A supplier of welding equipment needs a rail-mounted welding carriage for tank builders and shipyards. It carries a MIG/MAG torch along plates and curved shells on a flexible track, and weaves it with a pendulum swing. Two people set it up beside the seam, on floors or walls, on carbon steel, stainless steel or aluminium. It works long shifts among spatter and dust, in air up to 40 °C.

The supplier adds its own control box, with the emergency stop, 24 V DC and a two-wire serial link. Sites have compressed air, and vacuum at 60 kPa below atmosphere with a reserve tank. Cutting the 24 V must stop all motion without the carriage running down a wall.

This is a mid-priced product: cost matters, but so does a steady weld. The maker has a general machine shop with sheet-metal work and assembly. It can call on foundries, moulders, extruders, heat treaters, gear cutters, platers, electronics assemblers and parts dealers.

| Need | Target or limit |
|---|---|
| Volume | 200 a year |
| Torch and hanging cable | 5 kg; neck 18–25 mm |
| Travel | 1,200 mm/min; 350 N, peak 500 N |
| Run in one setting | at least 3.4 m |
| Shell radius, inside or outside | down to 1,100 mm |
| Torch swing | ±15°, 24°/s; 2 N m, peak 2.9 N m |
| Hand settings | 100 mm across, 50 mm height; ±50° tilt, ±20° lead |
| Torch height change along the track | at most 2 mm |
| Plate width gripped by the track | at most 400 mm |
| Mass | carriage 10 kg, whole set 30 kg |
| Longest item carried | 3.2 m |
| Lifting load on the carriage | 420 N |
| Supply | 24 V, 96 W |

The designer's answer:

**What a wall and a 5 kg torch ask**

I allow 9 kg for the carriage, so 14 kg climbs a wall with its payload: 14 × 9.81 = 137 N. The 350 N rating leaves about 210 N for rolling drag and cables. The harder load is the offset torch. It must stand outside the track's feet, so its weight twists the track and tries to turn the carriage on it.

**Holding a track on any metal**

| Choice | Taken | Rejected, and why |
|---|---|---|
| Grip | vacuum cups | magnets: no hold on aluminium or austenitic stainless |
| Track | thin spring band | rigid rail: can't follow an 1,100 mm shell |
| Traction | teeth in slots | friction wheel: 500 N / 0.15 = 3,300 N pressed on a thin band |
| Holding still | self-locking worm and motor brake | worm alone: oil or shaking may free it |

The band is 102 × 1.9 mm. Inside an 1,100 mm shell it bends to about 1,016 mm, a stress of 193,000 × 1.9 / 2,032 = 180 MPa.

Fourteen crossbars carry 28 silicone cups of 100 mm. A cup seals on about 92 mm, so it holds 0.06 × π/4 × 92² = 400 N. On a wall, with the track level and the 137 N acting 150 mm out, one bar alone would load a cup with 137 × 150 / 255 = 81 N. Against sliding, that bar's two cups need friction of 137 / 800 = 0.17, and more with the track's own weight; on dusty plate this is to be tested. Each bar is also the vacuum duct. A 0.8 mm orifice in each cup's stem limits a lifted cup's leak to about 5 l/min (0.5 mm² × 200 m/s × 0.8), so the others keep their grip.

**Joining two lengths without a soft spot**

The bands are 1,260 and 2,800 mm long. The bay at their joint is 420 mm against 280 elsewhere, and would bend (420/280)³ = 3.4 times as far. A 3.42 mm spring leaf therefore runs from bar to bar under the joint. It raises the bending stiffness (62 × 3.42³ + 102 × 1.9³) / (102 × 1.9³) = 4.5 times. Two dowels keep the slot pitch, and small screws level the corners.

**Gripping the band's edges**

Four grooved rollers on a 100 mm wheelbase hold the edges. One pair sits on a frame that opens 6 mm, so the carriage can be set down anywhere. Eight disc springs press it on with about 900 N, 450 N a roller.

On a vertical climb with the arm fully out, the torch and head, partly balanced by the motor, and a pull 25 mm off the band's middle turn the carriage with about 26 N m, or 260 N at each end of the wheelbase. If the fixed pair took it all, its lightest roller would keep 450 − 260 = 190 N. A 500 N pull adds (500 − 137) × 25 mm = 9 N m, which makes 35 N m and leaves 450 − 350 = 100 N. With 600 N from the disc springs, the roller would keep only 40 N on the climb, and at 500 N the sprung pair would have to take part of the load. The 900 N adds drag.

**From motor to slot**

| Stage | Travel | Weave |
|---|---|---|
| Motor output | 0.8 N m, 300 rpm | 0.27 N m |
| Worm ratio | 30:1 | 26:1 |
| Output at 42 % efficiency | 10.1 N m; 528 N at 19.1 mm radius | 2.95 N m |
| Needed at peak | 500 N | 2.9 N m |

The twelve-tooth sprocket moves 120 mm a turn, so 10 rpm gives 1,200 mm/min. Its teeth bear over 10 mm of width, at a little over 500 MPa under 350 N. Lead angles of 4.5° and 4.8° need friction of only 0.08 to lock. Oiled bronze may give less, so the travel motor has a brake that closes by spring when the 24 V goes. It holds 0.2 N m at the motor's own shaft, ahead of its 10:1 gearbox. Even without friction in the gears, the 137 N would ask only 137 × 0.0191 / (30 × 10) = 0.009 N m there. The brake adds 0.3 kg and takes 8 W.

The sprocket runs free until three sprung pins enter its ring of twelve holes. At 500 N each pin takes 9.6 N m / (3 × 11.5 mm) = 277 N, or 22 MPa in shear. A half-turn knob withdraws them for moving by hand. On a wall that frees the carriage, so a safety chain must be on first. The knob must also spring back when let go, so that the pins re-enter. As it is, it stays out: its detent holds it, and at the half turn the clutch spring has no lever on it. A return spring that turns it off this dead centre, and a detent at the driven end only, have to be worked out; whether the pins catch a sliding carriage is to be tested.

**Placing the torch by hand**

A 20 mm round arm with a rack gives the cross setting. A dovetail slide would do this too, but the round arm also serves as the lead-angle axis. A bronze key stops it turning and ends its stroke at 130 mm. The torch stands 225 to 355 mm from the band's middle, at least 47 mm outside the cups.

An M10 screw gives 65 mm of height and holds itself. Tilt is held by an M6 screw: 0.15 × 9,000 N × (7.2 + 6.7 mm) = 19 N m, against about 4 N m. The lead clamp holds at least 0.15 × 5,000 N × 20 mm = 15 N m, against about 8 N m.

The weave shaft runs in two sealed bearings, and a phenolic sleeve keeps welding current out of them.

**Making 200 a year**

| Pieces | Material | Process and what it asks |
|---|---|---|
| Bands | 301 spring stainless | punched; one slot size and pitch |
| Joint leaf, joint plate | 301, 304 | laser-cut; flat outlines |
| Crossbars | 6063-T6 | extruded with the duct, sawn, drilled |
| Base, housings, slides, brackets | 6061-T6 | milled; corners with cutter radii |
| Rollers | 16MnCr5 | turned, case-hardened, ground |
| Worms, sprocket | 42CrMo4 | turned or milled, hardened |
| Arm, lead screw, weave shaft | 303 | turned; the arm also milled |
| Liner, key, lead nut | phosphor bronze | turned or milled |
| Insulating sleeve | phenolic laminate | turned |

A cast base would need a pattern and still have its bearing and dowel seats machined. I mill it from plate. Motors, worm wheels, bearings, cups, switches, star knobs and sockets are bought.

**Leads that survive service**

One board in a lidded box on the base drives both motors, the brake and the arc-trigger relay. One five-core cable brings it the 24 V and the two-wire link, RS-485. Unlike leads have plugs with different numbers of ways. The motor lead lies in an open notch, so it lifts out with its plug on. Limit switches under the base meet cams on the end stops.

**Building and servicing it**

The track is built first. The worm gear is assembled as a unit: each worm is pressed into its foot bearing in place, against an anvil in a hole that a cap then closes. Gear, roller frame, motor, board and handle go on the base, then the cross slide, height slide and oscillator. Opening the roller frame lets the carriage be tilted off the band.

**Check against the brief**

| Target | Verdict |
|---|---|
| Payload 5 kg | met for static strength: 21 N m on the arm, taken at half a plain bar's 785 mm³, gives 54 MPa, where 303 yields at about 200; 8 N m on the tilt pin's bored neck, 85 mm³, gives 94 MPa, and the tilt screw's 9,000 N on its 50 mm² adds 180 MPa, where C45 yields above 300; see torch height |
| Neck 18–25 mm | met: 26 mm bore with a vee |
| Speed, force | 1,200 mm/min and 350 N met by calculation; 500 N not shown, as the 528 N rests on an assumed efficiency; the drive and the rollers' grip at 500 N are to be tested |
| Run | met: 3.85 m between the end stops |
| Shell radius | met in geometry for a track laid round the shell, not along it; laying force and the teeth's hold at full pull to be tested |
| Swing | ±20° and 2 N m met by calculation; 2.9 N m not shown, as 2.95 N m is only 2 % more, and a shortfall would need a stronger motor; 24°/s needs 104 rpm from the motor, to be tested under load; the payload's centre must stay within 2 N m / 50 N = 40 mm of the axis |
| Hand settings | met one at a time: 130 and 65 mm, ±60°, ±25°; low over the work or close to the track, they limit one another, and which combinations remain has to be worked out |
| Torch height | **missed**: 7 to 16 mm between bars under the payload alone |
| Gripped width | met: 355 mm |
| Mass | whole set met by estimate: 26.4 kg, or 27.4 kg with 1 kg for the wheel; carriage open: 9 kg with the brake but without the wheel, whose weight must still be checked against the 1 kg left |
| Longest item | met: 2.8 m, or 3.09 m with the leaf left on |
| Lifting 420 N | met: 105 N on each of four post screws, 210 N on each grip screw, or 15 MPa on 14.2 mm² of thread, where even soft stainless screws yield at 210 |
| Supply | met: travel is limited to 2.5 A, 60 W, and the brake takes 8 W, which leaves 28 W for the weave motor (2.7 W of heat, 3 W into the worm) and the board's logic (0.5 W) |
| Holding with power off | **missed** while the release knob is out, as it stays out when let go; with the pins in, to be tested under vibration, as is the weave, which has no brake and relies on its worm's friction |
| 40 °C, long shifts, spatter, dust | to be tested, with the wear of slots and worm wheels |
| 200 a year, price level | not costed |

The height miss comes from the thin band. Treated as a plain strip in torsion (GJ = 1.73 × 10⁷ N mm²), it lets the torch sink, under the payload alone, 50 × r² × 90 / 2GJ between bars: 7 mm with the arm in and 16 mm with it out. The arm's own sag, about 0.2 mm, stays the same along the track. A thicker band would not bend so easily round shells, so a wheel on the work, outside the cups, must carry the arm's outer end; its ride over spatter is to be tested. Its mount has to be worked out: with the arm in, the arm's end stands 117 mm from the band's middle, over cups that reach 178 mm. The wheel's height must also be set to the work, for at the arm, 96 mm along the track from the carriage's middle, an 1,100 mm shell lies 96² / 2,200 = 4 mm off the flat. On a wall, a level track must then lie above the seam, to press the wheel on. The torch cable should hang from its own support, and the arm should be kept short.

Other trade-offs remain. The keyway uses less stroke than the arm could give. The joint is stiffer than the rest of the track, and parting it takes bar screws too. Two vacuum hose loops leave from the bars' ends away from the seam, because the arc could burn one on the seam side, and that would empty the cups. They widen the track on that side.

Not yet in the model that follows, and both needed before release:
- returning knob
- wheel for the arm's outer end

design.py (build123d, millimetres) builds the pieces and their assembly, and ends with product, the parts list, where each made piece names the folder of its shop programs. Its other words: bodies: what moves as one, the first standing still; joins: how the copies of a body hold; joints: a tree, each at 0 in the pose drawn; stops: copies that meet at the end of a range; couples: gears, screws, belts and cables; followers: pushed along until they touch; springs: their two ends; cables: drawn only; order: each copy with the way it comes from, and how far; show: about six seconds of the product at work; pushed: stays until it is moved on; in_place: wound, tied or threaded where it sits; carries: the load of its use; yearly: how many are made in a year; spec: the ratings, loads, sizes and flows of such a product; drives: what moves each axis; tools: tool points with their payload. Part 1 of 4:

FILE: design.py
"""Welding carriage with a pendulum oscillator, on a slotted band that vacuum cups hold on the work.

x runs across the band, y along it, z up from the work. The carriage's sizes count from the middle
of the band, the sprocket's axis and the base's underside; the oscillator's from its weave shaft.
"""

import math
from typing import NamedTuple

from build123d import *


# ---------------------------------------------------------------- Standards

COARSE = {2: 0.4, 2.5: 0.45, 3: 0.5, 4: 0.7, 5: 0.8, 6: 1, 8: 1.25, 10: 1.5}  # ISO metric pitches
CLEAR = {2: 2.4, 2.5: 2.9, 3: 3.4, 4: 4.5, 5: 5.5, 6: 6.6}  # ISO 273 clearance holes
G14, G14_PITCH = 13.16, 1.337  # ISO 228 G1/4
CAP_HEAD = {2: (3.8, 1.5), 3: (5.5, 2.5), 4: (7, 3), 5: (8.5, 4), 6: (10, 5)}  # ISO 4762: head, key
BUTTON_HEAD = {2.5: (4.7, 1.5), 3: (5.7, 2), 5: (9.5, 3)}  # ISO 7380: head, key
SUNK_KEY = {3: 2, 4: 2.5, 5: 3, 6: 4}  # ISO 10642
BEARINGS = {"626": (6, 19, 6, 10.2), "608": (8, 22, 7, 12.5), "684": (4, 9, 4, 5.6),
            "6001": (12, 28, 8, 17.1), "6800": (10, 19, 5, 12.9), "6902": (15, 28, 7, 19.2)}  # bore, outside, width, inner ring
CIRCLIPS = {8: (7.6, 0.8, 1.5, 3.2, 2.4, 1.8, 1.2), 10: (9.6, 1, 1.8, 3.3, 3, 2.4, 1.5),
            15: (14.3, 1, 2.2, 3.6, 3.4, 3.3, 1.7)}  # DIN 471: groove, thickness, width, lug's height and width, gap, plier holes
RUN = 0.04  # a running fit, off the shaft
PRESS = 0.03  # a press fit, onto the shaft
BUSH_PRESS = 0.05  # twice the scatter of a turned bush
TANG_PLAY = 0.15  # across a motor's tang, whose pilot is within 0.05 of its worm
TIGHT = 0.009  # a bearing's turning ring, k5 or N7
UNDER = 0.02  # a dowel's hole is reamed this much under size
LEAD_IN = 0.4  # chamfer at the mouth of a seat
EDGE_BREAK = 0.25  # brushed, on pieces that are too long for the tumbler
DIAMOND_LAND, DIAMOND_ANGLE = 0.25, 60  # a diamond pin's lands, in diameters, and the angle between its flats
DRILL_POINT = 0.3  # height of a 118 degree point, in diameters
CENTRE_DEPTH = 2
SUNK = 0.1  # a countersunk head lies this far under the face
PRESSURE_ANGLE = 20
TOP, BOTTOM, RIGHT, LEFT, REAR, FRONT = (0, 0, 1), (0, 0, -1), (1, 0, 0), (-1, 0, 0), (0, 1, 0), (0, -1, 0)


class Holes(NamedTuple):
    """Like holes whose mouths lie at points and open toward side. Kinds: drill, tap, ream, bore (a flat-bottomed
    seat), recess (flat-bottomed, no fit) and sink (for a countersunk screw of size d)."""
    kind: str
    d: float
    depth: float
    side: tuple
    points: list
    through: bool = False
    run_out: float = 0.6  # how much deeper the drill goes than the reamer; 0 where a pin seats on the point
    lead_in: float = LEAD_IN  # 0 where a countersink has no room

    @property
    def pitch(self):
        return G14_PITCH if self.d == G14 else COARSE[self.d]

    @property
    def pilot(self):
        """Diameter and depth that are drilled before a tap or a reamer."""
        if self.kind == "tap":
            return round(self.d - self.pitch + 0.01, 1), self.depth + 1.6 * self.pitch
        return round(self.d - 0.2, 1), self.depth + self.run_out

    @property
    def mouth(self):
        return 2.24 * self.d + 2 * SUNK if self.kind == "sink" else self.d + 2 * self.lead_in


def level(z, places):
    return [(x, y, z) for x, y in places]


def facing(y, places):
    return [(x, y, z) for x, z in places]


def beside(x, places):
    return [(x, y, z) for y, z in places]


def grid(first, second):
    return [(a, b) for a in first for b in second]


def pair(middle, apart):
    return middle - apart / 2, middle + apart / 2


# ---------------------------------------------------------------- Track

CUP_D, CUP_BACK_D, CUP_BACK_H, CUP_BOSS_D, CUP_H = 100, 70, 15, 24, 20
CUP_APART = 255
STEM_HEX, STEM_HEX_H, STEM_NECK, STEM_H, STEM_BORE = 17, 7, 14, 22, 5
STEM_THREAD, STEM_RELIEF = 5, 2  # ISO 16030 studs G1/4 at both ends
STEM_END = STEM_THREAD + STEM_RELIEF
ORIFICE_D, ORIFICE_L = 0.8, 4  # a cup that lifts lets in only 5 l/min, and the others keep their vacuum
BAR_L, BAR_W, BAR_H, BAR_R = 305, 20, 25, 1
BAR_DUCT, BAR_DUCT_Z = 5, 10.5  # the vacuum duct is also the core of the M6 ports
BAR_PITCH, BAR_Z = 280, CUP_H + STEM_H
LINK_X = -36  # the tubes from bar to bar run under the band
LINK_BOW = 35  # their slack, to the side, for a track that is laid inside a shell
SPACER_L, SPACER_H = 46, 16
BAND_W, BAND_T = 102, 1.9
BAND_Z = BAR_Z + BAR_H + SPACER_H
SLOT_L, SLOT_W, SLOT_PITCH, SLOT_X = 17, 5.2, 10, 25
SCREW_ROW_X = -7
BAND_SCREW_X = pair(SCREW_ROW_X, 30)
SPARE_Y, END_HOLE_Y = 35, 30  # a spare pair of holes behind each bar, and a pair at each end
SHORT_L, LONG_L = 9 * BAR_PITCH // 2, 10 * BAR_PITCH
SHORT_BARS = [BAR_PITCH * (k + 0.5) for k in range(4)]  # the first bar carries the near end of the run
LONG_BARS = [BAR_PITCH * (k + 0.5) for k in range(10)]
TRACK_START = -SHORT_BARS[2]
JOINT_Y = TRACK_START + SHORT_L
TRACK_END = JOINT_Y + LONG_L
BAR_Y = [TRACK_START + y for y in SHORT_BARS] + [JOINT_Y + y for y in LONG_BARS]
JOINT_W, JOINT_L = 44, 76
JOINT_PLACES = grid(BAND_SCREW_X, (-END_HOLE_Y, END_HOLE_Y))
JOINT_BARS = (len(SHORT_BARS) - 1, len(SHORT_BARS))
JOINT_SPAN = [BAR_Y[k] - JOINT_Y for k in JOINT_BARS]
# The nut plate is a spring leaf from bar to bar, which makes the joint's long span stiffer than the others
JOINT_NUT_T, JOINT_NUT_X, JOINT_NUT_SLIDE = 3.42, (-46, 16), 8
JOINT_WING, JOINT_WING_SLOT = 43, 5.6  # the leaf passes under the slots to the band's right edge
JOINT_DOWEL_Y, JOINT_DOWEL_HOLE, JOINT_DOWEL_L = 12, 4.05, 6  # dowels line up the edges and keep the slots' pitch
EDGE_SCREW_X, EDGE_SCREW_Y = pair(0, 77), 10  # screws hold the bands' corners level
TIE_Y, TIE_HOLE = (-150, -125), 6.6  # from the joint; the wide holes let the leaf slide when the band is bent
SHORT_SPARES = (925, 945)
TIE_PLACES, EDGE_PLACES = grid(BAND_SCREW_X, TIE_Y), grid(EDGE_SCREW_X, (-EDGE_SCREW_Y, EDGE_SCREW_Y))
JOINT_DOWELS = grid([SCREW_ROW_X], (-JOINT_DOWEL_Y, JOINT_DOWEL_Y))
STOP_X, STOP_L, STOP_POST, STOP_H = (-41.5, 15), 60, 16, 14
CAM_H, CAM_RAMP, CAM_TOE = 5, 3, 2  # the stop's low ends work the limit switches

BAR_CUP_PORTS = Holes("tap", G14, 8.5, BOTTOM, [(x, 0, 0) for x in pair(0, CUP_APART)])
BAR_END_PORTS = [Holes("tap", 6, 8, side, [(side[0] * BAR_L / 2, 0, BAR_DUCT_Z)]) for side in (LEFT, RIGHT)]
BAR_HOLES = [BAR_CUP_PORTS, *BAR_END_PORTS,
             Holes("tap", 6, BAR_W, FRONT, [(LINK_X, -BAR_W / 2, BAR_DUCT_Z)], True),
             Holes("tap", 5, 8.3, TOP, [(x, 0, BAR_H) for x in BAND_SCREW_X])]
STEM_HOLES = [Holes("drill", STEM_BORE, STEM_H + 2 * STEM_END - ORIFICE_L, TOP, [(0, 0, STEM_H + STEM_END)]),
              Holes("drill", ORIFICE_D, ORIFICE_L, BOTTOM, [(0, 0, -STEM_END)], True)]
SPACER_HOLES, JOINT_SPACER_HOLES = ([Holes("drill", CLEAR[5], h, TOP, [(x - SCREW_ROW_X, 0, h) for x in BAND_SCREW_X], True)] for h in (SPACER_H, SPACER_H - JOINT_NUT_T))
JOINT_NUT_HOLES = [Holes("tap", 5, JOINT_NUT_T, TOP, level(JOINT_NUT_T, JOINT_PLACES + TIE_PLACES), True),
                   Holes("tap", 3, JOINT_NUT_T, TOP, level(JOINT_NUT_T, EDGE_PLACES), True),
                   Holes("ream", 4 - UNDER, JOINT_NUT_T, TOP, level(JOINT_NUT_T, JOINT_DOWELS), True)]
STOP_HOLES = [Holes("tap", 5, STOP_H, TOP, [(x, 0, STOP_H) for x in BAND_SCREW_X], True)]

# ---------------------------------------------------------------- Base and guidance

CARRIAGE_Y = 15  # where the sprocket stands on the track
BAND_MID = -9  # the band's middle plane under the base
BASE_Z = BAND_Z + BAND_T / 2 - BAND_MID
BASE_X, BASE_Y, BASE_H, BASE_R = (-105, 145), 68, 40, 2
CAVITY_X, CAVITY_Y, CEILING, CAVITY_R = (-86, 137), 59, 34, 7
RIB_X = (-22, -8)
ROLLER_D, ROLLER_W, ROLLER_ROOT, ROLLER_RIB_D = 30, 14, 24, 16
GROOVE_W, GROOVE_FLARE = 2, 20  # the flare lets a bent band through
ROLLER_FLANGE_D, ROLLER_FLANGE_SLOPE = 40, 5  # the open rollers rest on the band with this flange, and lead it into their grooves
AXLE_L, AXLE_SEAT, AXLE_TAP = 25, 9.5, 20  # the shoulder takes the bending in a reamed seat, and the head clamps the bearings
ROLLER_X, ROLLER_Y = BAND_W / 2 + ROLLER_ROOT / 2, pair(0, 100)
ROLLER_Z = BAND_MID - ROLLER_W / 2
BOSS_W, BOSS_Y = 16, 43  # the fixed rollers' bosses
FRAME_X, FRAME_Y, FRAME_H, FRAME_R = (-80, -42), 57, 24, 8
FRAME_STROKE = FRAME_X[0] - CAVITY_X[0]
ROD_D, ROD_L, ROD_Y, ROD_Z, ROD_PLUG_L = 8, 82, pair(0, 44), 13, 8
BUSH_D, BUSH_L = 12, 12
CLAMP_STUD, KNOB_STOP = 50, (14, 23)  # the roller knob's stud, and the sleeve that is tightened on the base and locks it
CLAMP_X = BASE_X[0] - KNOB_STOP[1] + CLAMP_STUD
# Eight disc springs in series, 10 long when free and 8.16 as fitted, press the rollers on with 900 N; 0.2 in the band's width is 90 N
DISCS, DISC, DISC_H, DISC_WASHER, DISC_POCKET = 8, (8.2, 16, 0.9), 1.02, (8.4, 16, 1.6), 16.4
THRUST_PIN = [(15.8, 3), (8 - RUN, 18)]
DISC_X = [CLAMP_X + THRUST_PIN[0][1] + k * DISC_H for k in range(DISCS + 1)]
FRAME_SPRING = (11, 1, RIB_X[0] - FRAME_X[1], 35)  # outside, wire, fitted and free length
SWITCH_Y, SWITCH_Z, SWITCH_PITCH, SWITCH_T = pair(0, 94), 11.3, 9.5, 6.4
SWITCH_HINGE, SWITCH_LEVER, SWITCH_LIFT, SWITCH_SWING = (-8.6, 7.6), 16, 12.5, 10.5

# ---------------------------------------------------------------- Travel drive

# The teeth bear along their width, 510 MPa at 350 N, and pass a band that is bent to a radius of 900 either way
TEETH, TOOTH_W, FLANK_R, FLANK_AT, ROOT_FILLET = 12, 4.6, 4.5, 19.2, 1.7
SPROCKET_D, SPROCKET_ROOT, SPROCKET_W, SPROCKET_BORE, SPROCKET_RISE = 44, 32, 10, 14, 19.8
ROLLING_R = TEETH * SLOT_PITCH / math.tau
SHAFT_Z = BAND_MID + SPROCKET_RISE
SPROCKET_X = SLOT_X - SPROCKET_W / 2
# Three pointed pins enter a ring of holes, one to a tooth, whose countersinks meet: they find a hole wherever the carriage stands
DOGS, DOG_R, DOG_D, DOG_L, DOG_OUT, DOG_POINT = 3, 11.5, 4, 10, 5, 1.6
DOG_HOLE, DOG_SINK = 4.2, 6.2
COLLAR_X, COLLAR_D, COLLAR_NECK = SPROCKET_X + SPROCKET_W, 31, 22
COLLAR = [(COLLAR_D, 8.7), (COLLAR_NECK, 4.6), (COLLAR_D, 4.7)]  # the release pin runs in the groove and drives the collar both ways
COLLAR_END = COLLAR_X + sum(length for _, length in COLLAR)
SHAFT_D, SHAFT_JOURNAL, SHAFT_COLLAR = 12, 10, 16
KEY_W, KEY_DEPTH, KEY_TOP = 4, 2.5, 7.8  # DIN 6885 A 4 x 4
KEYS = ((42, 10), (102.5, 16))  # middle and length, for the collar and the wheel
MOTOR_X = 101


class WormGear(NamedTuple):
    """A right-handed single worm and its throated wheel."""
    module: float
    teeth: int
    worm_d: float
    face: float
    backlash: float

    @property
    def angle(self):
        return math.degrees(math.asin(self.module / self.worm_d))

    @property
    def lead(self):
        return math.pi * self.module / math.cos(math.radians(self.angle))

    @property
    def wheel_d(self):
        return self.teeth * self.lead / math.pi

    @property
    def centres(self):
        return (self.worm_d + self.wheel_d) / 2

    @property
    def groove(self):
        """Depth of the worm's groove, and its width at the root."""
        return 2.25 * self.module, self.lead / 2 - 2.5 * self.module * math.tan(math.radians(PRESSURE_ANGLE))


TRAVEL_GEAR = WormGear(1.25, 30, 16, 10, 0.12)
WORM_Y = TRAVEL_GEAR.centres
WORM_FOOT, WORM_THREAD, WORM_END, WORM_TANG = -12, (-1, 20), 39, (4, 7)  # the motor's tang: thickness, length
# The neck bearing takes the thrust both ways and pilots the housing to the base; its shim is picked to suit, and the foot bearing floats
WORM_NECK_Z, WORM_SHIM, WORM_WAVE = 29, (20, 28, 0.3), (17.8, 21.6, 1.2)
WORM_NECK_D, WORM_NECK_W = BEARINGS["6902"][1:3]
WHEEL_X, WHEEL_HUB = (94, 111), 22
NEAR_BEARING_X, FAR_BEARING_X = 66, 112
CLUTCH_SPRING = (16, 1.4, NEAR_BEARING_X - COLLAR_END, 29)  # outside, wire, fitted and free length
HOUSING_X, HOUSING_Y, HOUSING_BOTTOM, NOSE_X, NOSE_Y = (84, 124), (-25, 50), -17, 62, 19
CHAMBER_D, CHAMBER_X = 42, 92
# The foot bearing can't pass the wheel, so the worm is pressed into it in place, on an anvil that stands in a hole of the floor
HOUSING_CAP = (12, 3.5, 0.5)  # the cap that then closes this hole: diameter, height, wall
HOUSING_PLACES, HOUSING_DOWEL = [(89.5, 44), (118.5, 44), (87.5, -19.5)], (72, -13)
LID_W, LID_T, LID_PLACES = 46, 4, grid(pair(0, 37), pair(0, 37))
PLATE_W, PLATE_Y, PLATE_T = 68, (-63, 62), 8
PLATE_SCREW, PLATE_DOWEL = (104, -34), (92, -38)
PLATE_PLACES = [(x, WORM_Y) for x in pair(MOTOR_X, 52)]
PLATE_SPIGOT = BASE_H - WORM_NECK_Z - WORM_NECK_W  # it shares the neck bearing's bore and clamps its outer ring
MOTOR_Z = BASE_H + PLATE_T
MOTOR_SQUARE, MOTOR_BOLTS, MOTOR_PILOT, MOTOR_SHAFT = 65, 52, 24, 8
GEAR_HEAD_H, MOTOR_FLANGE_H, CAN_D, CAN_H, MOTOR_CAP_H, MOTOR_BOSS = 39, 8, 63, 84, 16, (28, 4)  # the brake takes the can's last 30
MOTOR_BOLT_SINK, MOTOR_LEAD_WAY = 4.5, 205
MOTOR_PLACES = grid(pair(0, MOTOR_BOLTS), pair(0, MOTOR_BOLTS))
RELEASE_X, RELEASE_THROW, RELEASE_PLAY = 44, 3, 0.3
POST_D, POST_H, POST_FLANGE, POST_SPIGOT, POST_BORE = 16, 40, (30, 8), (14, 5.8), 10
POST_PLACES = [(0, y) for y in pair(0, 23)]
RELEASE_HEAD, RELEASE_L, RELEASE_PIN_Z = (13, 7), 67, SHAFT_Z + COLLAR_NECK / 2 + 0.5
RELEASE_STOP_D, RELEASE_STOP_L, RELEASE_STOP_R, RELEASE_STOP_Z, POST_STEP = 3, 8, 6.7, 2, 2  # a pin meets a step of the post at both ends of the half turn
DETENT_D, DETENT_Z = 2, POST_FLANGE[1] / 2  # a ball drops into a cross hole of the shaft at both ends
PLUNGER_D, PLUNGER_L, PLUNGER_BALL, PLUNGER_STROKE, PLUNGER_R = 4, 9, 2.5, 0.8, 5.15
DETENT_OUT = PLUNGER_R + PLUNGER_BALL / 2 - (POST_BORE - RUN) / 2 - math.sqrt(PLUNGER_BALL**2 - DETENT_D**2) / 2  # how far the ball stands out at rest
RELEASE_WASHER, RELEASE_TIP_D = (10.5, 20, 2), 8
RELEASE_KNOB_H, RELEASE_CAP, RELEASE_KNOB_BORE, RELEASE_CROSS = 37, (19, 6), 20, 10
POINTER_L = 24  # the knob's cross pin points to the rear while the drive is in
RELEASE_SHAFT = [RELEASE_HEAD, (POST_BORE - RUN, RELEASE_L), (RELEASE_TIP_D, BASE_H - CEILING + POST_H + RELEASE_WASHER[2] + RELEASE_KNOB_H - RELEASE_L)]

DRIVE_SHAFT_X = SPROCKET_X - 3
DRIVE_SHAFT = [(SHAFT_JOURNAL - RUN, 1.8), (9.6, 1.1), (SHAFT_JOURNAL - RUN, SPROCKET_W + 0.2),  # DIN 471 groove
               (SHAFT_D - RUN, NEAR_BEARING_X - SPROCKET_X - SPROCKET_W - 2.1), (SHAFT_D + TIGHT, 10),
               (SHAFT_COLLAR, WHEEL_X[0] - NEAR_BEARING_X - 8), (SHAFT_D + TIGHT, FAR_BEARING_X + 8 - WHEEL_X[0])]
TRAVEL_WORM = [(8 + TIGHT, 7), (12, WORM_THREAD[0] - WORM_FOOT - 7), (TRAVEL_GEAR.worm_d + 2 * TRAVEL_GEAR.module, WORM_THREAD[1] - WORM_THREAD[0]),
               (12, 6.5), (17.5, WORM_NECK_Z - 6.5 - WORM_THREAD[1]), (15 + TIGHT, WORM_NECK_W - 0.1), (14.3, 1.1),  # DIN 471 groove
               (15 - RUN, WORM_END - WORM_NECK_Z - WORM_NECK_W - 1)]

# ---------------------------------------------------------------- Handle and junction box

HANDLE_X, HANDLE_W, HANDLE_T, HANDLE_Z, HANDLE_CLIP = -11, 30, 8, (16, 182), 8
GRIP_D, GRIP_Z = 25, 166
HANDLE_PLACES = [(x, 25) for x in pair(0, 16)]
BOX_X, BOX_W, BOX_L, BOX_H, BOX_R = -78, 44, 128, 36, 2
BOX_WALL, BOX_END, BOX_TOP, BOX_BOSS, BOX_INNER_R = 2.5, 4, 4, (10, 14), 5
BOX_RIM = BOX_H - BOX_TOP  # the top is a lid
BOX_PLACES = grid(pair(0, 34), pair(0, 112))
CONTROL_Y, HEAD_SOCKET_Y, TRIGGER_Z = -28, 28, 18
GROMMET, GROMMET_W, GROMMET_LIP, MOTOR_LEAD_D = (4, 25), 10, 1.5, 4  # in a notch of the box's right wall, which the lid closes
SOCKET_HOLE, SOCKET_FLANGE, SOCKET_T, SOCKET_SCREWS = 16, 28, 2, 22  # GX16 with a round flange
PLUG_L = 40
BOARD_W, BOARD_L, BOARD_T, BOARD_LIFT, BOARD_HOLE = 37, 96, 1.6, 4, 3.2
BOARD_PLACES = grid(pair(0, 29), pair(0, 88))
HEADERS = {"control": (0, CONTROL_Y), "head": (0, HEAD_SOCKET_Y - 1), "motor": (3, GROMMET[0]), "front limit": (2, -40),
           "rear limit": (5, 40), "trigger": (-5, 44)}  # JST XH headers on the board
HEADER_H = 7
TRAVEL_BRIDGE = (-12.5, 7)  # the travel motor's driver on the board
THERMAL_PAD = (12, 20)  # under the board, it leads the driver's heat into the base
WIRE_PLACES, WIRE_HOLE = [(BOX_X + 2, y) for y in pair(0, 107)], 10  # the limit switches' plugs pass up here

# ---------------------------------------------------------------- Cross slide

ARM_D, ARM_X, ARM_Y, ARM_Z = 20, (-157, 118), -96, 57
ARM_TRAVEL = (-90, 40)
BLOCK_X, BLOCK_TOWER_X, BLOCK_FLANGE_X = (-83, -27), -56, -67
BLOCK_R, BLOCK_TOP, BLOCK_FOOT, BLOCK_FLANGE_T, BLOCK_CLIP = 18, 35, -50, 12, 8
BLOCK_BACK = -BASE_Y - ARM_Y
BLOCK_PLACES = [(x, -37) for x in (-59, -46, -33)]
BLOCK_DOWELS, DOWEL_L = [(x, -25) for x in pair(-47, 28)], 12  # a round and a diamond pin take the head's 21 N m
KNOB_LEAN = 45  # the pinion's axis rises toward the operator
# With the payload the slide drags 210 N, 1.4 N m at the knob
RACK_MODULE, RACK_PITCH_R, RACK_BACKLASH, PINION_TEETH, PINION_SHIFT, PINION_W = 1, 8.5, 0.1, 12, 0.3, 12
PINION_X, PINION_OFF = -41, RACK_PITCH_R + RACK_MODULE * (PINION_TEETH / 2 + PINION_SHIFT)
RACK_GAPS = range(-15, 50)  # counted from the pinion
PINION_BORE, PINION_JOURNAL, PINION_BUSH_L, PINION_FLAT = 16, 8, 10, 3.3
PINION = [(PINION_JOURNAL - RUN, 6), (RACK_MODULE * (PINION_TEETH + 2 + 2 * PINION_SHIFT), PINION_W), (9.8, 1.9), (PINION_JOURNAL - RUN, 20.1)]
ARM_KNOB_D, ARM_KNOB_H, ARM_KNOB_BORE, ARM_KNOB_GAP, ARM_KNOB_SCREW = 38, 14, 9.6, 0.5, 5
FLUTES, FLUTE_D, FLUTE_DEPTH, FLUTE_L = 12, 8, 1.2, 10  # finger holds in the knob's rim
LINER_D, LINER_WINDOW, LINER_WINDOW_W = 24, 6.5, PINION_BORE + 0.5  # the arm slides in bronze
GUIDE_X, GUIDE_KEY, GUIDE_W, GUIDE_DEPTH = sum(BLOCK_X) / 2, (28, 6, 6), 6.05, 3  # a long key in the arm's keyway takes the head's 7.9 N m
GUIDE_TOP = GUIDE_DEPTH - ARM_D / 2 - 0.3
GUIDE_SEAT = GUIDE_KEY[2] - GUIDE_TOP + 0.05
LOCK_X, LOCK_D, LOCK_HEAD, LOCK_L, TOMMY_L = -76, 6, (12, 9), 10, 24
LEAN_OUT = (0, -math.cos(math.radians(KNOB_LEAN)), math.sin(math.radians(KNOB_LEAN)))  # along the pinion
LEAN_UP = (0, LEAN_OUT[2], -LEAN_OUT[1])  # the way the rack's teeth point
LEAN_DOWN = tuple(-v for v in LEAN_UP)

# ---------------------------------------------------------------- Height slide, from the arm's axis and the slide's back

SLIDE_X = -158
CLAMP_T, CLAMP_W, CLAMP_Z, SLIT, CLAMP_SCREW_Z = 18, 42, (-24, 21), 1.6, 15
CLAMP_PLACES = [(y, -17) for y in pair(0, 30)]
LEAD_ANGLE, KEEPER_D, KEEPER_TIP, KEEPER_FLOOR = 25, 4, 7.5, 5.5  # a dowel in a cross slot of the arm ends the swing
SLIDE_T, SLIDE_W, SLIDE_Z, CAP_T = 26, 64, (-53, 40), 8
SLIDE_TRAVEL = (-62, 3)
DOVE_H, DOVE_NECK, DOVE_ANGLE, DOVE_GAP, GIB_T = 7, 36, 60, 0.2, 5
DOVE_SLOPE = 1 / math.tan(math.radians(DOVE_ANGLE))
GIB_Z = (SLIDE_Z[0] + 0.5, SLIDE_Z[1] - 0.5)
GIB_SCREW_Z, GIB_SEAT = (-40, -6.5, 27), (4.2, 1.2)
SCREW_X, NUT_Z, NUT_D, NUT_L, NUT_SPIGOT = -12, 24, 18, 14.4, (12, 8)
CHANNEL_W, CHANNEL_FLOOR = 19, -4
CAP_PLACES = [(-9, y) for y in pair(0, 50)]
SLIDER_T, SLIDER_Z = 6, (-10, 37)
LEAD_SCREW_FOOT, LEAD_PITCH = -46, COARSE[10]
LEAD_SCREW = [(10, 79), (7.6, 3), (14, 3), (8 - RUN, 7.5), (6.2, 2), (8, 15.5)]  # M10, collar, journal, M8
WAVE_GAP, JAM_NUT_H = 0.6, 4
TILT_W, TILT_Y, TILT_Z, TILT_FOOT, TILT_BORE, LUG_BORE = 20, (-20, 14), 30, -4, 10, 12
TILT_RANGE, TILT_STOP_R, TILT_STOP_OUT, TILT_STOP_SLOT = 60, 6.7, 3, 3.2  # a pin in a sector of the block ends the tilt
TILT_X = -SLIDE_T - SLIDER_T - TILT_W / 2
TILT_WASHER = (6.4, 17, 3)  # DIN 6340
TILT_PLACES = [(y, 5) for y in pair(-3, 18)]
TILT_DOWELS = [(y, 16) for y in pair(-3, 24)]  # a round and a diamond pin take the head's 8 N m
TILT_PIN = [(TILT_BORE - RUN, TILT_Y[1] - TILT_Y[0] - 1), (19, 31), (LUG_BORE + PRESS, 22)]

# ---------------------------------------------------------------- Oscillator, from the weave shaft and the bracket's face

PIVOT = (53, 28)  # the tilt pin, across and up
BRACKET_X, BRACKET_Z, BRACKET_T = (-88, 63), (-17, 33), 8
LUG_X, LUG_Z, LUG_L, LUG_PIN_Y = 22, (10, 38), 26, -14
WEAVE_GEAR = WormGear(0.8, 26, 9.6, 8, 0.06)
WEAVE_RANGE = 20
CASE_X, CASE_Z, CASE_L, CASE_R = (-29, 19), (-15, 33), 32, 2
CASE_PLACES = grid((-24.5, 14.5), (-10.5, 20))
CASE_CHAMBER, CASE_WALL = 24, 8
SWEEP_W, SWEEP_TOP, SWEEP_DEPTH, SWEEP_R = 19.2, 22, 9.5, 3.5  # the stop pin swings in here
WEAVE_WORM_AT, WEAVE_WORM_FOOT, WEAVE_THREAD, WEAVE_TANG = (-WEAVE_GEAR.centres, -16), -11, (-5.5, 7), (3, 6)
# The neck bearing takes the thrust both ways, between a shim that is picked to suit and the deck's spigot; the foot bearing floats
WEAVE_NECK_Z, WEAVE_WORM_END, WEAVE_WORM_SHIM, WEAVE_WAVE = 23.5, 32.5, (16, 22, 0.2), (7, 8.8, 0.6)
WEAVE_NECK_D, WEAVE_NECK_W = BEARINGS["608"][1:3]
CASE_CAP = (6, 3, 0.4)  # closes the anvil's hole under the foot bearing: diameter, height, wall
WEAVE_WORM = [(4.007, 4), (5.4, 1.5), (WEAVE_GEAR.worm_d + 2 * WEAVE_GEAR.module, WEAVE_THREAD[1] - WEAVE_THREAD[0]), (7, 5), (10, WEAVE_NECK_Z - 5 - WEAVE_THREAD[1]),
              (8 + TIGHT, WEAVE_NECK_W - 0.1), (7.6, 0.9), (8 - RUN, WEAVE_WORM_END - WEAVE_NECK_Z - WEAVE_NECK_W - 0.8)]  # DIN 471 groove
COVER_T, COVER_BOSS, COVER_SPIGOT = 4, (24, 3), 1.5
STOP_PIN_D, STOP_PIN_Y, STOP_PIN_Z, WEAVE_HUB = 4, -25, -10, 15  # the pin bears the stalled motor
WEAVE_SHAFT_Y = -CASE_L + COVER_SPIGOT - 5
WEAVE_D = 10
WEAVE_SHIM = (WEAVE_D, 13, 0.5)  # picked to leave the shaft 0.05 of end play
WEAVE_WHEEL_Y = (COVER_SPIGOT - CASE_L + WEAVE_SHIM[2], WEAVE_WORM_AT[1] + WEAVE_GEAR.face / 2)
WEAVE_SHAFT = [(WEAVE_D + TIGHT, 23.5), (12.5, 10), (WEAVE_D + TIGHT, 6), (WEAVE_D, 40)]
SENSOR_SIZE, SENSOR_PLACES = (16, 4.5, 8), [(x, 17) for x in pair(0, 11)]
WAY_W, WAY_FLOOR = 3.2, -27.8  # the leads are laid in open channels, which the cover and the lid close
SENSOR_WAY, SENSOR_LEAD_Y, SENSOR_NOTCH_Z = [(-7, 16), (-31, 2)], -29.5, 2.5
DECK_T, DECK_PLACES = 4, grid((-2, 14.5), pair(WEAVE_WORM_AT[1], 24))
DECK_SPIGOT, DECK_SPIGOT_BORE, DECK_SPIGOT_W = CASE_Z[1] - WEAVE_NECK_Z - WEAVE_NECK_W, 17.5, 13  # its flats clear the stepper's screws
STEPPER_D, STEPPER_L, STEPPER_PILOT, STEPPER_SHAFT = 28, 47, 14, 6
STEPPER_PLACES = [(0, y) for y in pair(0, 22)]
HOOD_D, HOOD_H, HOOD_WALL, HOOD_TOP, HOOD_EDGE = 37, 49.8, 2, 3, 2.5
HOOD_PLACES = [(x, 0) for x in pair(0, 20)]
LEAD_Z, LEAD_WAY = 13, 220  # the stepper's leads leave the hood at this height and bearing
LEAD_SLOT = 4  # open at the rim, so that the hood lifts off over the leads
TERMINAL_X, TERMINAL_Z, TERMINAL_L, TERMINAL_LID_T = (-61, -29.5), (-17, 33), 34, 1.9
TERMINAL_ROOM_Z, TERMINAL_WALL, TERMINAL_BACK = (-8, 19), 2.5, 4
TERMINAL_LID_PLACES = grid(pair(-46, 18), (-12.5, 24))
TERMINAL_PLACES = [(-46, z) for z in (-1, 12)]
TERMINAL_SOCKET, TERMINAL_LEAD = (-47, -15), (-32.4, -30.4)
STEPPER_WAY = [(TERMINAL_LEAD[0], z) for z in (TERMINAL_Z[1] + WAY_W, 13)]
NOTCH_WAY = [(x, SENSOR_NOTCH_Z) for x in (TERMINAL_X[1] + WAY_W, TERMINAL_X[1] - 2 * WAY_W)]
CONTACT_PITCH, LEAD_SOCKET, LEAD_PLUG, LEAD_PLUG_IN = 1.5, (5, 10), (3.4, 7), 4.5  # the leads' connectors: height and length
LEAD_SOCKET_Y, LEAD_SOCKET_Z = -13, {4: 9.7, 3: 1}  # on the room's left wall, by their number of ways
SLEEVE_D, SLEEVE_L, SLEEVE_FLANGE = 16, 32, (22, 3)
SWING_X, SWING_Y, SWING_Z, SWING_STEP = (-36, 27), (12, 50), (-13, 30), (-13, 4)
SWING_SCREW = (19, 38)
TORCH_X, TORCH_Y, TORCH_BORE, TORCH_VEE = -12, 70, 26, 5  # takes torch necks of 18 to 25
TORCH_W, TORCH_REAR, TORCH_Z = 48, 93, (3, 23)
TORCH_PLACES = [(x, sum(TORCH_Z) / 2) for x in pair(TORCH_X, 36)]
THUMB_OUT, THUMB_L, THUMB_SLANT, THUMB_FACE = 8, 25, 25, TORCH_REAR - TORCH_Y
THUMB_WAY = (-math.sin(math.radians(THUMB_SLANT)), math.cos(math.radians(THUMB_SLANT)), 0)

# ---------------------------------------------------------------- Hole tables

ROLLER_HOLES = [Holes("bore", 19 - TIGHT, 6, BOTTOM, [(0, 0, 0)]), Holes("bore", 19 - TIGHT, 6, TOP, [(0, 0, ROLLER_W)]),  # 626
                Holes("drill", ROLLER_RIB_D, ROLLER_W, TOP, [(0, 0, ROLLER_W)], True)]
BASE_AXLES, FRAME_AXLES = ([Holes(kind, d, depth, BOTTOM, level(0, grid([x], ROLLER_Y))) for kind, d, depth in (("ream", 6, AXLE_SEAT), ("tap", 5, AXLE_TAP))]
                           for x in (ROLLER_X, -ROLLER_X))
ROD_END = BASE_X[0] + ROD_PLUG_L
BASE_PLUGS = Holes("tap", 10, ROD_PLUG_L + 2.5, LEFT, beside(BASE_X[0], [(y, ROD_Z) for y in ROD_Y]))
HOUSING_SCREWS = Holes("sink", 5, 0, TOP, level(BASE_H, HOUSING_PLACES))
BASE_DOWELS = Holes("ream", 5 - UNDER, DOWEL_L / 2, FRONT, facing(-BASE_Y, [(x, ARM_Z + z) for x, z in BLOCK_DOWELS]), run_out=0)
BASE_HOLES = [
    *BASE_AXLES,
    Holes("drill", CLEAR[5], BASE_H - CEILING, TOP, HOUSING_SCREWS.points, True), HOUSING_SCREWS,
    Holes("bore", WORM_NECK_D, BASE_H - CEILING, TOP, [(MOTOR_X, WORM_Y, BASE_H)], True),
    Holes("tap", 5, BASE_H - CEILING, TOP, level(BASE_H, [*PLATE_PLACES, PLATE_SCREW]), True),
    Holes("ream", 5 - UNDER, BASE_H - CEILING, TOP, level(BASE_H, [PLATE_DOWEL, HOUSING_DOWEL]), True),
    Holes("bore", POST_SPIGOT[0], BASE_H - CEILING, TOP, [(RELEASE_X, 0, BASE_H)], True),
    Holes("tap", 3, 8, TOP, level(BASE_H, [(RELEASE_X + x, y) for x, y in POST_PLACES] + [(BOX_X + x, y) for x, y in BOARD_PLACES])),
    Holes("tap", 4, 9.5, TOP, level(BASE_H, [(BOX_X + x, y) for x, y in BOX_PLACES])),
    Holes("drill", WIRE_HOLE, BASE_H - CEILING, TOP, level(BASE_H, WIRE_PLACES), True),
    Holes("tap", 5, 11, FRONT, facing(-BASE_Y, [(HANDLE_X + x, z) for x, z in HANDLE_PLACES] + [(x, ARM_Z + z) for x, z in BLOCK_PLACES])),
    Holes("tap", 5, 11, REAR, facing(BASE_Y, [(HANDLE_X + x, z) for x, z in HANDLE_PLACES])),
    Holes("tap", 8, CAVITY_X[0] - BASE_X[0], LEFT, [(BASE_X[0], 0, ROD_Z)], True),
    BASE_PLUGS, BASE_DOWELS,
    Holes("ream", ROD_D, ROD_PLUG_L + ROD_L, LEFT, BASE_PLUGS.points, run_out=0)]
FRAME_BUSHES = Holes("ream", BUSH_D, FRAME_X[1] - FRAME_X[0], RIGHT, beside(FRAME_X[1], [(y, ROD_Z) for y in ROD_Y]), True)
FRAME_SWITCH_HOLES = Holes("tap", 2, 6.5, RIGHT, beside(FRAME_X[1], [(y, SWITCH_Z) for at in SWITCH_Y for y in pair(at, SWITCH_PITCH)]))
FRAME_HOLES = [*FRAME_AXLES, FRAME_BUSHES, FRAME_SWITCH_HOLES,
               Holes("recess", DISC_POCKET, DISC_X[-1] + DISC_WASHER[2] - FRAME_X[0], LEFT, [(FRAME_X[0], 0, ROD_Z)]),
               Holes("ream", 8, DISC_X[0] + THRUST_PIN[1][1] + 3 - FRAME_X[0], LEFT, [(FRAME_X[0], 0, ROD_Z)])]
KNOB_STOP_HOLES = [Holes("tap", 8, KNOB_STOP[1] + 3, BOTTOM, [(0, 0, 0)], True)]
WORM_TOP, SHAFT_MOUTH = [(MOTOR_X, WORM_Y, CEILING)], [(HOUSING_X[1], 0, SHAFT_Z)]
LID_SCREWS = Holes("tap", 4, 7.5, RIGHT, beside(HOUSING_X[1], [(y, SHAFT_Z + z) for y, z in LID_PLACES]))
HOUSING_ANVIL = Holes("ream", HOUSING_CAP[0], WORM_FOOT - WORM_WAVE[2] - HOUSING_BOTTOM, BOTTOM, [(MOTOR_X, WORM_Y, HOUSING_BOTTOM)], True)
HOUSING_HOLES = [
    Holes("bore", WORM_NECK_D, CEILING - WORM_NECK_Z + WORM_SHIM[2], TOP, WORM_TOP),  # 6902
    Holes("recess", 22.6, CEILING - WORM_FOOT - 7.5, TOP, WORM_TOP),
    Holes("bore", 22, CEILING - WORM_FOOT + WORM_WAVE[2], TOP, WORM_TOP),  # 608
    Holes("ream", 5, DOWEL_L / 2 + 0.5, TOP, level(CEILING, [HOUSING_DOWEL])),
    Holes("tap", 5, 12, TOP, level(CEILING, HOUSING_PLACES)),
    Holes("bore", CHAMBER_D, HOUSING_X[1] - CHAMBER_X, RIGHT, SHAFT_MOUTH),
    Holes("recess", 29, HOUSING_X[1] - NEAR_BEARING_X - 9, RIGHT, SHAFT_MOUTH),
    Holes("bore", 28, HOUSING_X[1] - NEAR_BEARING_X, RIGHT, SHAFT_MOUTH),  # 6001
    Holes("recess", 24, HOUSING_X[1] - NOSE_X, RIGHT, SHAFT_MOUTH, True),
    LID_SCREWS, HOUSING_ANVIL]
WHEEL_BORE = Holes("ream", SHAFT_D + 0.02, WHEEL_X[1] - WHEEL_X[0], BOTTOM, [(0, 0, WHEEL_X[0] - MOTOR_X)], True)
LID_SPIGOT = HOUSING_X[1] - FAR_BEARING_X
LID_HOLES = [Holes("bore", 28, 8, TOP, [(0, 0, LID_SPIGOT)]),  # 6001
             Holes("recess", 24, 10, TOP, [(0, 0, LID_SPIGOT)]),
             Holes("drill", CLEAR[4], LID_T, TOP, level(0, LID_PLACES), True)]
PLATE_HOLES = [
    Holes("bore", MOTOR_PILOT, PLATE_T + PLATE_SPIGOT, TOP, [(MOTOR_X, WORM_Y, PLATE_T)], True),
    Holes("tap", 5, PLATE_T, TOP, level(PLATE_T, [(MOTOR_X + x, WORM_Y + y) for x, y in MOTOR_PLACES]), True),
    Holes("drill", CLEAR[5], PLATE_T, TOP, level(PLATE_T, [*PLATE_PLACES, PLATE_SCREW]), True),
    Holes("sink", 5, 0, TOP, level(PLATE_T, PLATE_PLACES)),
    Holes("ream", 5, PLATE_T, TOP, level(PLATE_T, [PLATE_DOWEL]), True)]
DOG_PLACES = [(DOG_R * math.cos(math.tau * k / TEETH), DOG_R * math.sin(math.tau * k / TEETH)) for k in range(TEETH)]
DOG_HOLES = Holes("drill", DOG_HOLE, DOG_OUT + 0.5, TOP, level(SPROCKET_W, DOG_PLACES))
SPROCKET_SEAT = Holes("bore", SPROCKET_BORE, SPROCKET_W, TOP, [(0, 0, SPROCKET_W)], True)
DOG_SEATS = Holes("ream", DOG_D - UNDER, DOG_L - DOG_OUT, BOTTOM, level(0, DOG_PLACES[2::TEETH // DOGS]), run_out=0)
POST_SCREWS = Holes("drill", CLEAR[3], POST_FLANGE[1], TOP, level(POST_FLANGE[1], POST_PLACES), True)
POST_HOLES = [POST_SCREWS, Holes("tap", PLUNGER_D, (POST_FLANGE[0] - POST_BORE) / 2 + 0.5, LEFT, [(-POST_FLANGE[0] / 2, 0, DETENT_Z)], True)]
RELEASE_SHAFT_HOLES = [Holes("ream", 4 - UNDER, RELEASE_PIN_Z + 10 - CEILING + RELEASE_HEAD[1], BOTTOM, [(-RELEASE_THROW, 0, -RELEASE_HEAD[1])], run_out=0),
                       Holes("ream", RELEASE_STOP_D - UNDER, POST_BORE / 2 - RELEASE_STOP_R + RELEASE_STOP_L, LEFT, [(-POST_BORE / 2, 0, RELEASE_STOP_Z)], run_out=0, lead_in=0),
                       Holes("drill", DETENT_D, POST_BORE, LEFT, [(-POST_BORE / 2, 0, BASE_H - CEILING + DETENT_Z)], True),
                       Holes("drill", 3, POST_BORE, REAR, [(0, POST_BORE / 2, BASE_H - CEILING + POST_H + RELEASE_WASHER[2] + RELEASE_CROSS)], True)]
RELEASE_KNOB_PIN = Holes("drill", 3, POST_D, REAR, [(0, POST_D / 2, RELEASE_CROSS)], True)
RELEASE_KNOB_TIP = Holes("drill", RELEASE_TIP_D + 0.2, RELEASE_KNOB_H, BOTTOM, [(0, 0, 0)], True)
RELEASE_KNOB_HOLES = [Holes("ream", POST_BORE, RELEASE_KNOB_BORE, BOTTOM, [(0, 0, 0)]), RELEASE_KNOB_PIN]
HANDLE_SCREWS = Holes("drill", CLEAR[5], HANDLE_T, FRONT, facing(-HANDLE_T, HANDLE_PLACES), True)
GRIP_SCREW = Holes("sink", 5, 0, FRONT, [(0, -HANDLE_T, GRIP_Z)])
HANDLE_HOLES = [HANDLE_SCREWS, Holes("drill", CLEAR[5], HANDLE_T, FRONT, GRIP_SCREW.points, True), GRIP_SCREW]
GRIP_HOLES = [Holes("tap", 5, 14, BOTTOM, [(0, 0, 0)]), Holes("tap", 5, 14, TOP, [(0, 0, 2 * BASE_Y)])]
BOX_SOCKETS = Holes("recess", SOCKET_HOLE, BOX_TOP, TOP, [(0, y, BOX_H) for y in (CONTROL_Y, HEAD_SOCKET_Y)], True)
BOX_TRIGGER = Holes("drill", SOCKET_HOLE, BOX_END, REAR, [(0, BOX_L / 2, TRIGGER_Z)], True)
BOX_HOLES = [BOX_TRIGGER,
             Holes("tap", 2.5, BOX_END, REAR, [(0, BOX_L / 2, z) for z in pair(TRIGGER_Z, SOCKET_SCREWS)], True),
             Holes("drill", CLEAR[4], BOX_RIM, TOP, level(BOX_RIM, BOX_PLACES), True)]
BOX_SCREWS = Holes("recess", 7.5, 2, TOP, level(BOX_H, BOX_PLACES))
BOX_LID_HOLES = [BOX_SOCKETS, BOX_SCREWS,
                 Holes("tap", 2.5, BOX_TOP, TOP, level(BOX_H, grid(pair(0, SOCKET_SCREWS), (CONTROL_Y, HEAD_SOCKET_Y))), True),
                 Holes("drill", CLEAR[4], BOX_TOP, TOP, BOX_SCREWS.points, True)]
PINION_MOUTH = [(PINION_X, *(PINION_OFF * u + BLOCK_R * n for u, n in zip(LEAN_UP[1:], LEAN_OUT[1:])))]
BLOCK_SCREWS = Holes("recess", 9.5, 4, FRONT, facing(BLOCK_BACK - BLOCK_FLANGE_T, BLOCK_PLACES))
BLOCK_LOCK = Holes("tap", LOCK_D, BLOCK_R - LINER_D / 2 + 1, LEAN_DOWN, [(LOCK_X, BLOCK_R * LEAN_DOWN[1], BLOCK_R * LEAN_DOWN[2])], True)
BLOCK_HOLES = [
    Holes("bore", LINER_D, BLOCK_X[1] - BLOCK_X[0], LEFT, [(BLOCK_X[0], 0, 0)], True),
    Holes("drill", CLEAR[5], BLOCK_FLANGE_T, FRONT, BLOCK_SCREWS.points, True), BLOCK_SCREWS, BLOCK_LOCK,
    Holes("ream", 5, DOWEL_L / 2 + 0.5, REAR, facing(BLOCK_BACK, BLOCK_DOWELS), run_out=0),
    Holes("bore", PINION_BORE, BLOCK_R + PINION_W / 2 + 0.1, LEAN_OUT, PINION_MOUTH),
    Holes("ream", PINION_JOURNAL, BLOCK_R + PINION_W / 2 + PINION[0][1] + 0.3, LEAN_OUT, PINION_MOUTH),
    Holes("drill", 6, BLOCK_R - LINER_D / 2 + 1, TOP, [(LOCK_X, 0, BLOCK_R)], True)]  # oil hole
LINER_HOLES = [Holes("drill", d, (LINER_D - ARM_D) / 2 + 1, side, [(LOCK_X, side[1] * LINER_D / 2, side[2] * LINER_D / 2)], True)
               for d, side in ((CLEAR[LOCK_D], LEAN_DOWN), (3, TOP))]  # for the lock screw and the oil
ARM_KNOB_HOLES = [Holes("ream", PINION_JOURNAL, ARM_KNOB_BORE, BOTTOM, [(0, 0, 0)]),
                  Holes("tap", 4, (ARM_KNOB_D - PINION_JOURNAL) / 2 + 1, RIGHT, [(ARM_KNOB_D / 2, 0, ARM_KNOB_SCREW)], True)]
TOMMY_HOLE = Holes("ream", 3 - UNDER, LOCK_HEAD[0], RIGHT, [(LOCK_HEAD[0] / 2, 0, LOCK_L + LOCK_HEAD[1] / 2)], True)
CLAMP_SCREWS = Holes("recess", 9.5, 6, RIGHT, beside(CLAMP_T, CLAMP_PLACES))
CLAMP_PINCH = Holes("tap", 5, CLAMP_W - 10, REAR, [(CLAMP_T / 2, CLAMP_W / 2, CLAMP_SCREW_Z)])
CLAMP_KEEPER = Holes("ream", KEEPER_D - UNDER, -CLAMP_Z[0] - ARM_D / 2 + 1, BOTTOM, [(CLAMP_T / 2, 0, CLAMP_Z[0])], True)
CLAMP_HOLES = [
    CLAMP_KEEPER,
    Holes("bore", ARM_D, CLAMP_T, RIGHT, [(CLAMP_T, 0, 0)], True),
    Holes("drill", CLEAR[5], CLAMP_T, RIGHT, CLAMP_SCREWS.points, True), CLAMP_SCREWS,
    Holes("drill", CLEAR[5], CLAMP_W / 2 - SLIT / 2, REAR, CLAMP_PINCH.points), CLAMP_PINCH]
GIB_X = -SLIDE_T + DOVE_H / 2
GIB_BACK = DOVE_NECK / 2 + DOVE_SLOPE * DOVE_H / 2 + GIB_T
SLIDE_HOLES = [
    Holes("tap", 5, 10, RIGHT, beside(0, CLAMP_PLACES)),
    Holes("tap", 4, 10, TOP, level(SLIDE_Z[1], CAP_PLACES)),
    Holes("tap", 4, SLIDE_W / 2 - GIB_BACK + 1.5, REAR, [(GIB_X, SLIDE_W / 2, z) for z in GIB_SCREW_Z], True)]
GIB_HOLES = [Holes("recess", GIB_SEAT[0], GIB_SEAT[1] + 2, REAR, [(GIB_X, GIB_BACK + 2, z) for z in GIB_SCREW_Z])]
CAP_SCREWS = Holes("recess", 7.5, 4, TOP, level(CAP_T, CAP_PLACES))
CAP_HOLES = [Holes("ream", BUSH_D, CAP_T, TOP, [(SCREW_X, 0, CAP_T)], True),
             Holes("drill", CLEAR[4], CAP_T, TOP, CAP_SCREWS.points, True), CAP_SCREWS]
SLIDER_FACE = -SLIDE_T + DOVE_H - DOVE_GAP
SLIDER_DOWELS = Holes("ream", 4 - UNDER, DOWEL_L / 2, LEFT, beside(-SLIDE_T - SLIDER_T, TILT_DOWELS))

SLIDER_HOLES = [SLIDER_DOWELS,
                Holes("ream", NUT_SPIGOT[0], SLIDER_FACE + SLIDE_T + SLIDER_T, RIGHT, [(SLIDER_FACE, 0, NUT_Z)], True),
                Holes("tap", 5, SLIDER_FACE + SLIDE_T + SLIDER_T, RIGHT, beside(SLIDER_FACE, TILT_PLACES), True)]
NUT_HOLES = [Holes("tap", 10, NUT_D, RIGHT, [(NUT_D / 2, 0, SCREW_X - SLIDER_FACE)], True)]
TILT_SEAT = Holes("ream", TILT_BORE, TILT_Y[1] - TILT_Y[0], FRONT, [(0, TILT_Y[0], TILT_Z)], True)
TILT_SCREWS = Holes("recess", 9.5, 5, LEFT, beside(-TILT_W / 2, TILT_PLACES))
TILT_HOLES = [TILT_SEAT, Holes("drill", CLEAR[5], TILT_W, LEFT, TILT_SCREWS.points, True), TILT_SCREWS,
              Holes("ream", 4, DOWEL_L / 2 + 0.5, RIGHT, beside(TILT_W / 2, TILT_DOWELS), run_out=0)]
TILT_STOP = Holes("drill", 3, 5, BOTTOM, [(-TILT_STOP_R, 0, TILT_PIN[0][1])])
TILT_PIN_HOLES = [Holes("tap", 6, 16, BOTTOM, [(0, 0, 0)]), TILT_STOP,
                  Holes("drill", 3, LUG_BORE + 0.2, RIGHT, [(LUG_BORE / 2 + 0.1, 0, TILT_PIN[0][1] + TILT_PIN[1][1] + LUG_L + LUG_PIN_Y)], True)]
BRACKET_PIN = Holes("drill", 3, LUG_Z[1] - LUG_Z[0], TOP, [(PIVOT[0], LUG_PIN_Y, LUG_Z[1])], True)
BRACKET_HOLES = [
    Holes("bore", 19, 3, FRONT, [(0, 0, 0)]),  # 6800, which also locates the case
    Holes("recess", 16, BRACKET_T, FRONT, [(0, 0, 0)], True),
    Holes("tap", 3, BRACKET_T, FRONT, facing(0, CASE_PLACES), True),
    Holes("tap", 4, BRACKET_T, FRONT, facing(0, TERMINAL_PLACES), True),
    Holes("ream", LUG_BORE, LUG_L + BRACKET_T, FRONT, facing(-LUG_L, [PIVOT]), True), BRACKET_PIN]
WEAVE_WORM_TOP = [(*WEAVE_WORM_AT, CASE_Z[1])]
CASE_ANVIL = Holes("ream", CASE_CAP[0], WEAVE_WORM_FOOT - WEAVE_WAVE[2] - CASE_Z[0], BOTTOM, [(*WEAVE_WORM_AT, CASE_Z[0])], True)
CASE_HOLES = [
    Holes("bore", CASE_CHAMBER, CASE_L - CASE_WALL, FRONT, [(0, -CASE_L, 0)]),
    Holes("bore", 19, CASE_L, FRONT, [(0, -CASE_L, 0)], True),  # 6800
    Holes("drill", CLEAR[3], CASE_L, FRONT, facing(-CASE_L, CASE_PLACES), True),
    Holes("bore", WEAVE_NECK_D, CASE_Z[1] - WEAVE_NECK_Z + WEAVE_WORM_SHIM[2], TOP, WEAVE_WORM_TOP),  # 608
    Holes("recess", 14, CASE_Z[1] - WEAVE_NECK_Z + 1, TOP, WEAVE_WORM_TOP),
    Holes("recess", 12, CASE_Z[1] - WEAVE_WORM_FOOT - 4, TOP, WEAVE_WORM_TOP),
    Holes("bore", 9, CASE_Z[1] - WEAVE_WORM_FOOT + WEAVE_WAVE[2], TOP, WEAVE_WORM_TOP),  # 684
    Holes("tap", 3, 7, TOP, level(CASE_Z[1], DECK_PLACES)), CASE_ANVIL]
CASE_SCREWS = Holes("recess", 6.2, 2, FRONT, facing(-COVER_T, CASE_PLACES))
SENSOR_SCREWS = Holes("drill", CLEAR[2.5], COVER_T, FRONT, facing(-COVER_T, SENSOR_PLACES), True)
COVER_HOLES = [Holes("bore", 19, 5, REAR, [(0, COVER_SPIGOT, 0)]),  # 6800
               Holes("recess", 16, 6, REAR, [(0, COVER_SPIGOT, 0)]),
               Holes("drill", CLEAR[3], COVER_T, FRONT, CASE_SCREWS.points, True), CASE_SCREWS, SENSOR_SCREWS]
DECK_MOTOR_PLACES = [(WEAVE_WORM_AT[0] + x, WEAVE_WORM_AT[1] + y) for x, y in STEPPER_PLACES]
DECK_SCREWS = Holes("sink", 3, 0, TOP, level(DECK_T, DECK_PLACES))
STEPPER_SCREWS = Holes("sink", 3, 0, BOTTOM, level(0, DECK_MOTOR_PLACES))
STEPPER_HOLES = [Holes("tap", 3, 6, BOTTOM, level(0, STEPPER_PLACES)), Holes("tap", 3, 6, TOP, level(STEPPER_L, HOOD_PLACES))]
SENSOR_HOLES = Holes("tap", 2.5, SENSOR_SIZE[1], FRONT, facing(0, SENSOR_PLACES), True)
DECK_HOLES = [Holes("bore", STEPPER_PILOT, DECK_T, TOP, [(*WEAVE_WORM_AT, DECK_T)], True),
              Holes("drill", CLEAR[3], DECK_T, TOP, level(DECK_T, DECK_PLACES + DECK_MOTOR_PLACES), True), DECK_SCREWS, STEPPER_SCREWS]
LEAD_OUT = (math.cos(math.radians(LEAD_WAY)), math.sin(math.radians(LEAD_WAY)), 0)
HOOD_SCREWS = Holes("sink", 3, 0, TOP, level(HOOD_H, HOOD_PLACES))
HOOD_HOLES = [Holes("drill", CLEAR[3], HOOD_TOP, TOP, HOOD_SCREWS.points, True), HOOD_SCREWS]
WEAVE_WHEEL_BORE = Holes("ream", WEAVE_D + 0.02, WEAVE_WHEEL_Y[1] - WEAVE_WHEEL_Y[0], TOP, [(0, 0, WEAVE_WHEEL_Y[1])], True)
WEAVE_WHEEL_PIN = Holes("ream", STOP_PIN_D - UNDER, WEAVE_HUB, RIGHT, [(WEAVE_HUB / 2, 0, STOP_PIN_Y)], True)
WEAVE_SHAFT_HOLES = [Holes("ream", STOP_PIN_D, WEAVE_D, RIGHT, [(WEAVE_D / 2, 0, STOP_PIN_Y)], True)]
TERMINAL_ROOF = TERMINAL_Z[1] - TERMINAL_ROOM_Z[1]
TERMINAL_LID_SCREWS = Holes("tap", 3, 7, FRONT, facing(-TERMINAL_L, TERMINAL_LID_PLACES))
TERMINAL_SCREWS = Holes("drill", CLEAR[4], TERMINAL_BACK, FRONT, facing(-TERMINAL_BACK, TERMINAL_PLACES), True)
TERMINAL_HOLES = [
    TERMINAL_LID_SCREWS, TERMINAL_SCREWS,
    Holes("drill", SOCKET_HOLE, TERMINAL_ROOF + 1, TOP, level(TERMINAL_Z[1], [TERMINAL_SOCKET]), True),
    Holes("tap", 2.5, 5.5, TOP, level(TERMINAL_Z[1], [(x, TERMINAL_SOCKET[1]) for x in pair(TERMINAL_SOCKET[0], SOCKET_SCREWS)]))]
TERMINAL_LID_HOLES = [Holes("drill", CLEAR[3], TERMINAL_LID_T, FRONT, facing(-TERMINAL_LID_T, TERMINAL_LID_PLACES), True)]
SWING_PINCH = Holes("tap", 5, SWING_Z[1] - SWING_Z[0], TOP, level(SWING_Z[1], [SWING_SCREW]), True)
SWING_HOLES = [Holes("bore", SLEEVE_D, SWING_Y[1] - SWING_Y[0], FRONT, [(0, SWING_Y[0], 0)], True),
               Holes("tap", 5, 12, REAR, facing(SWING_Y[1], TORCH_PLACES)),
               Holes("drill", CLEAR[5], SWING_Z[1] - SLIT / 2, TOP, SWING_PINCH.points), SWING_PINCH]
TORCH_SCREWS = Holes("recess", 9, 13, REAR, facing(TORCH_REAR, TORCH_PLACES))
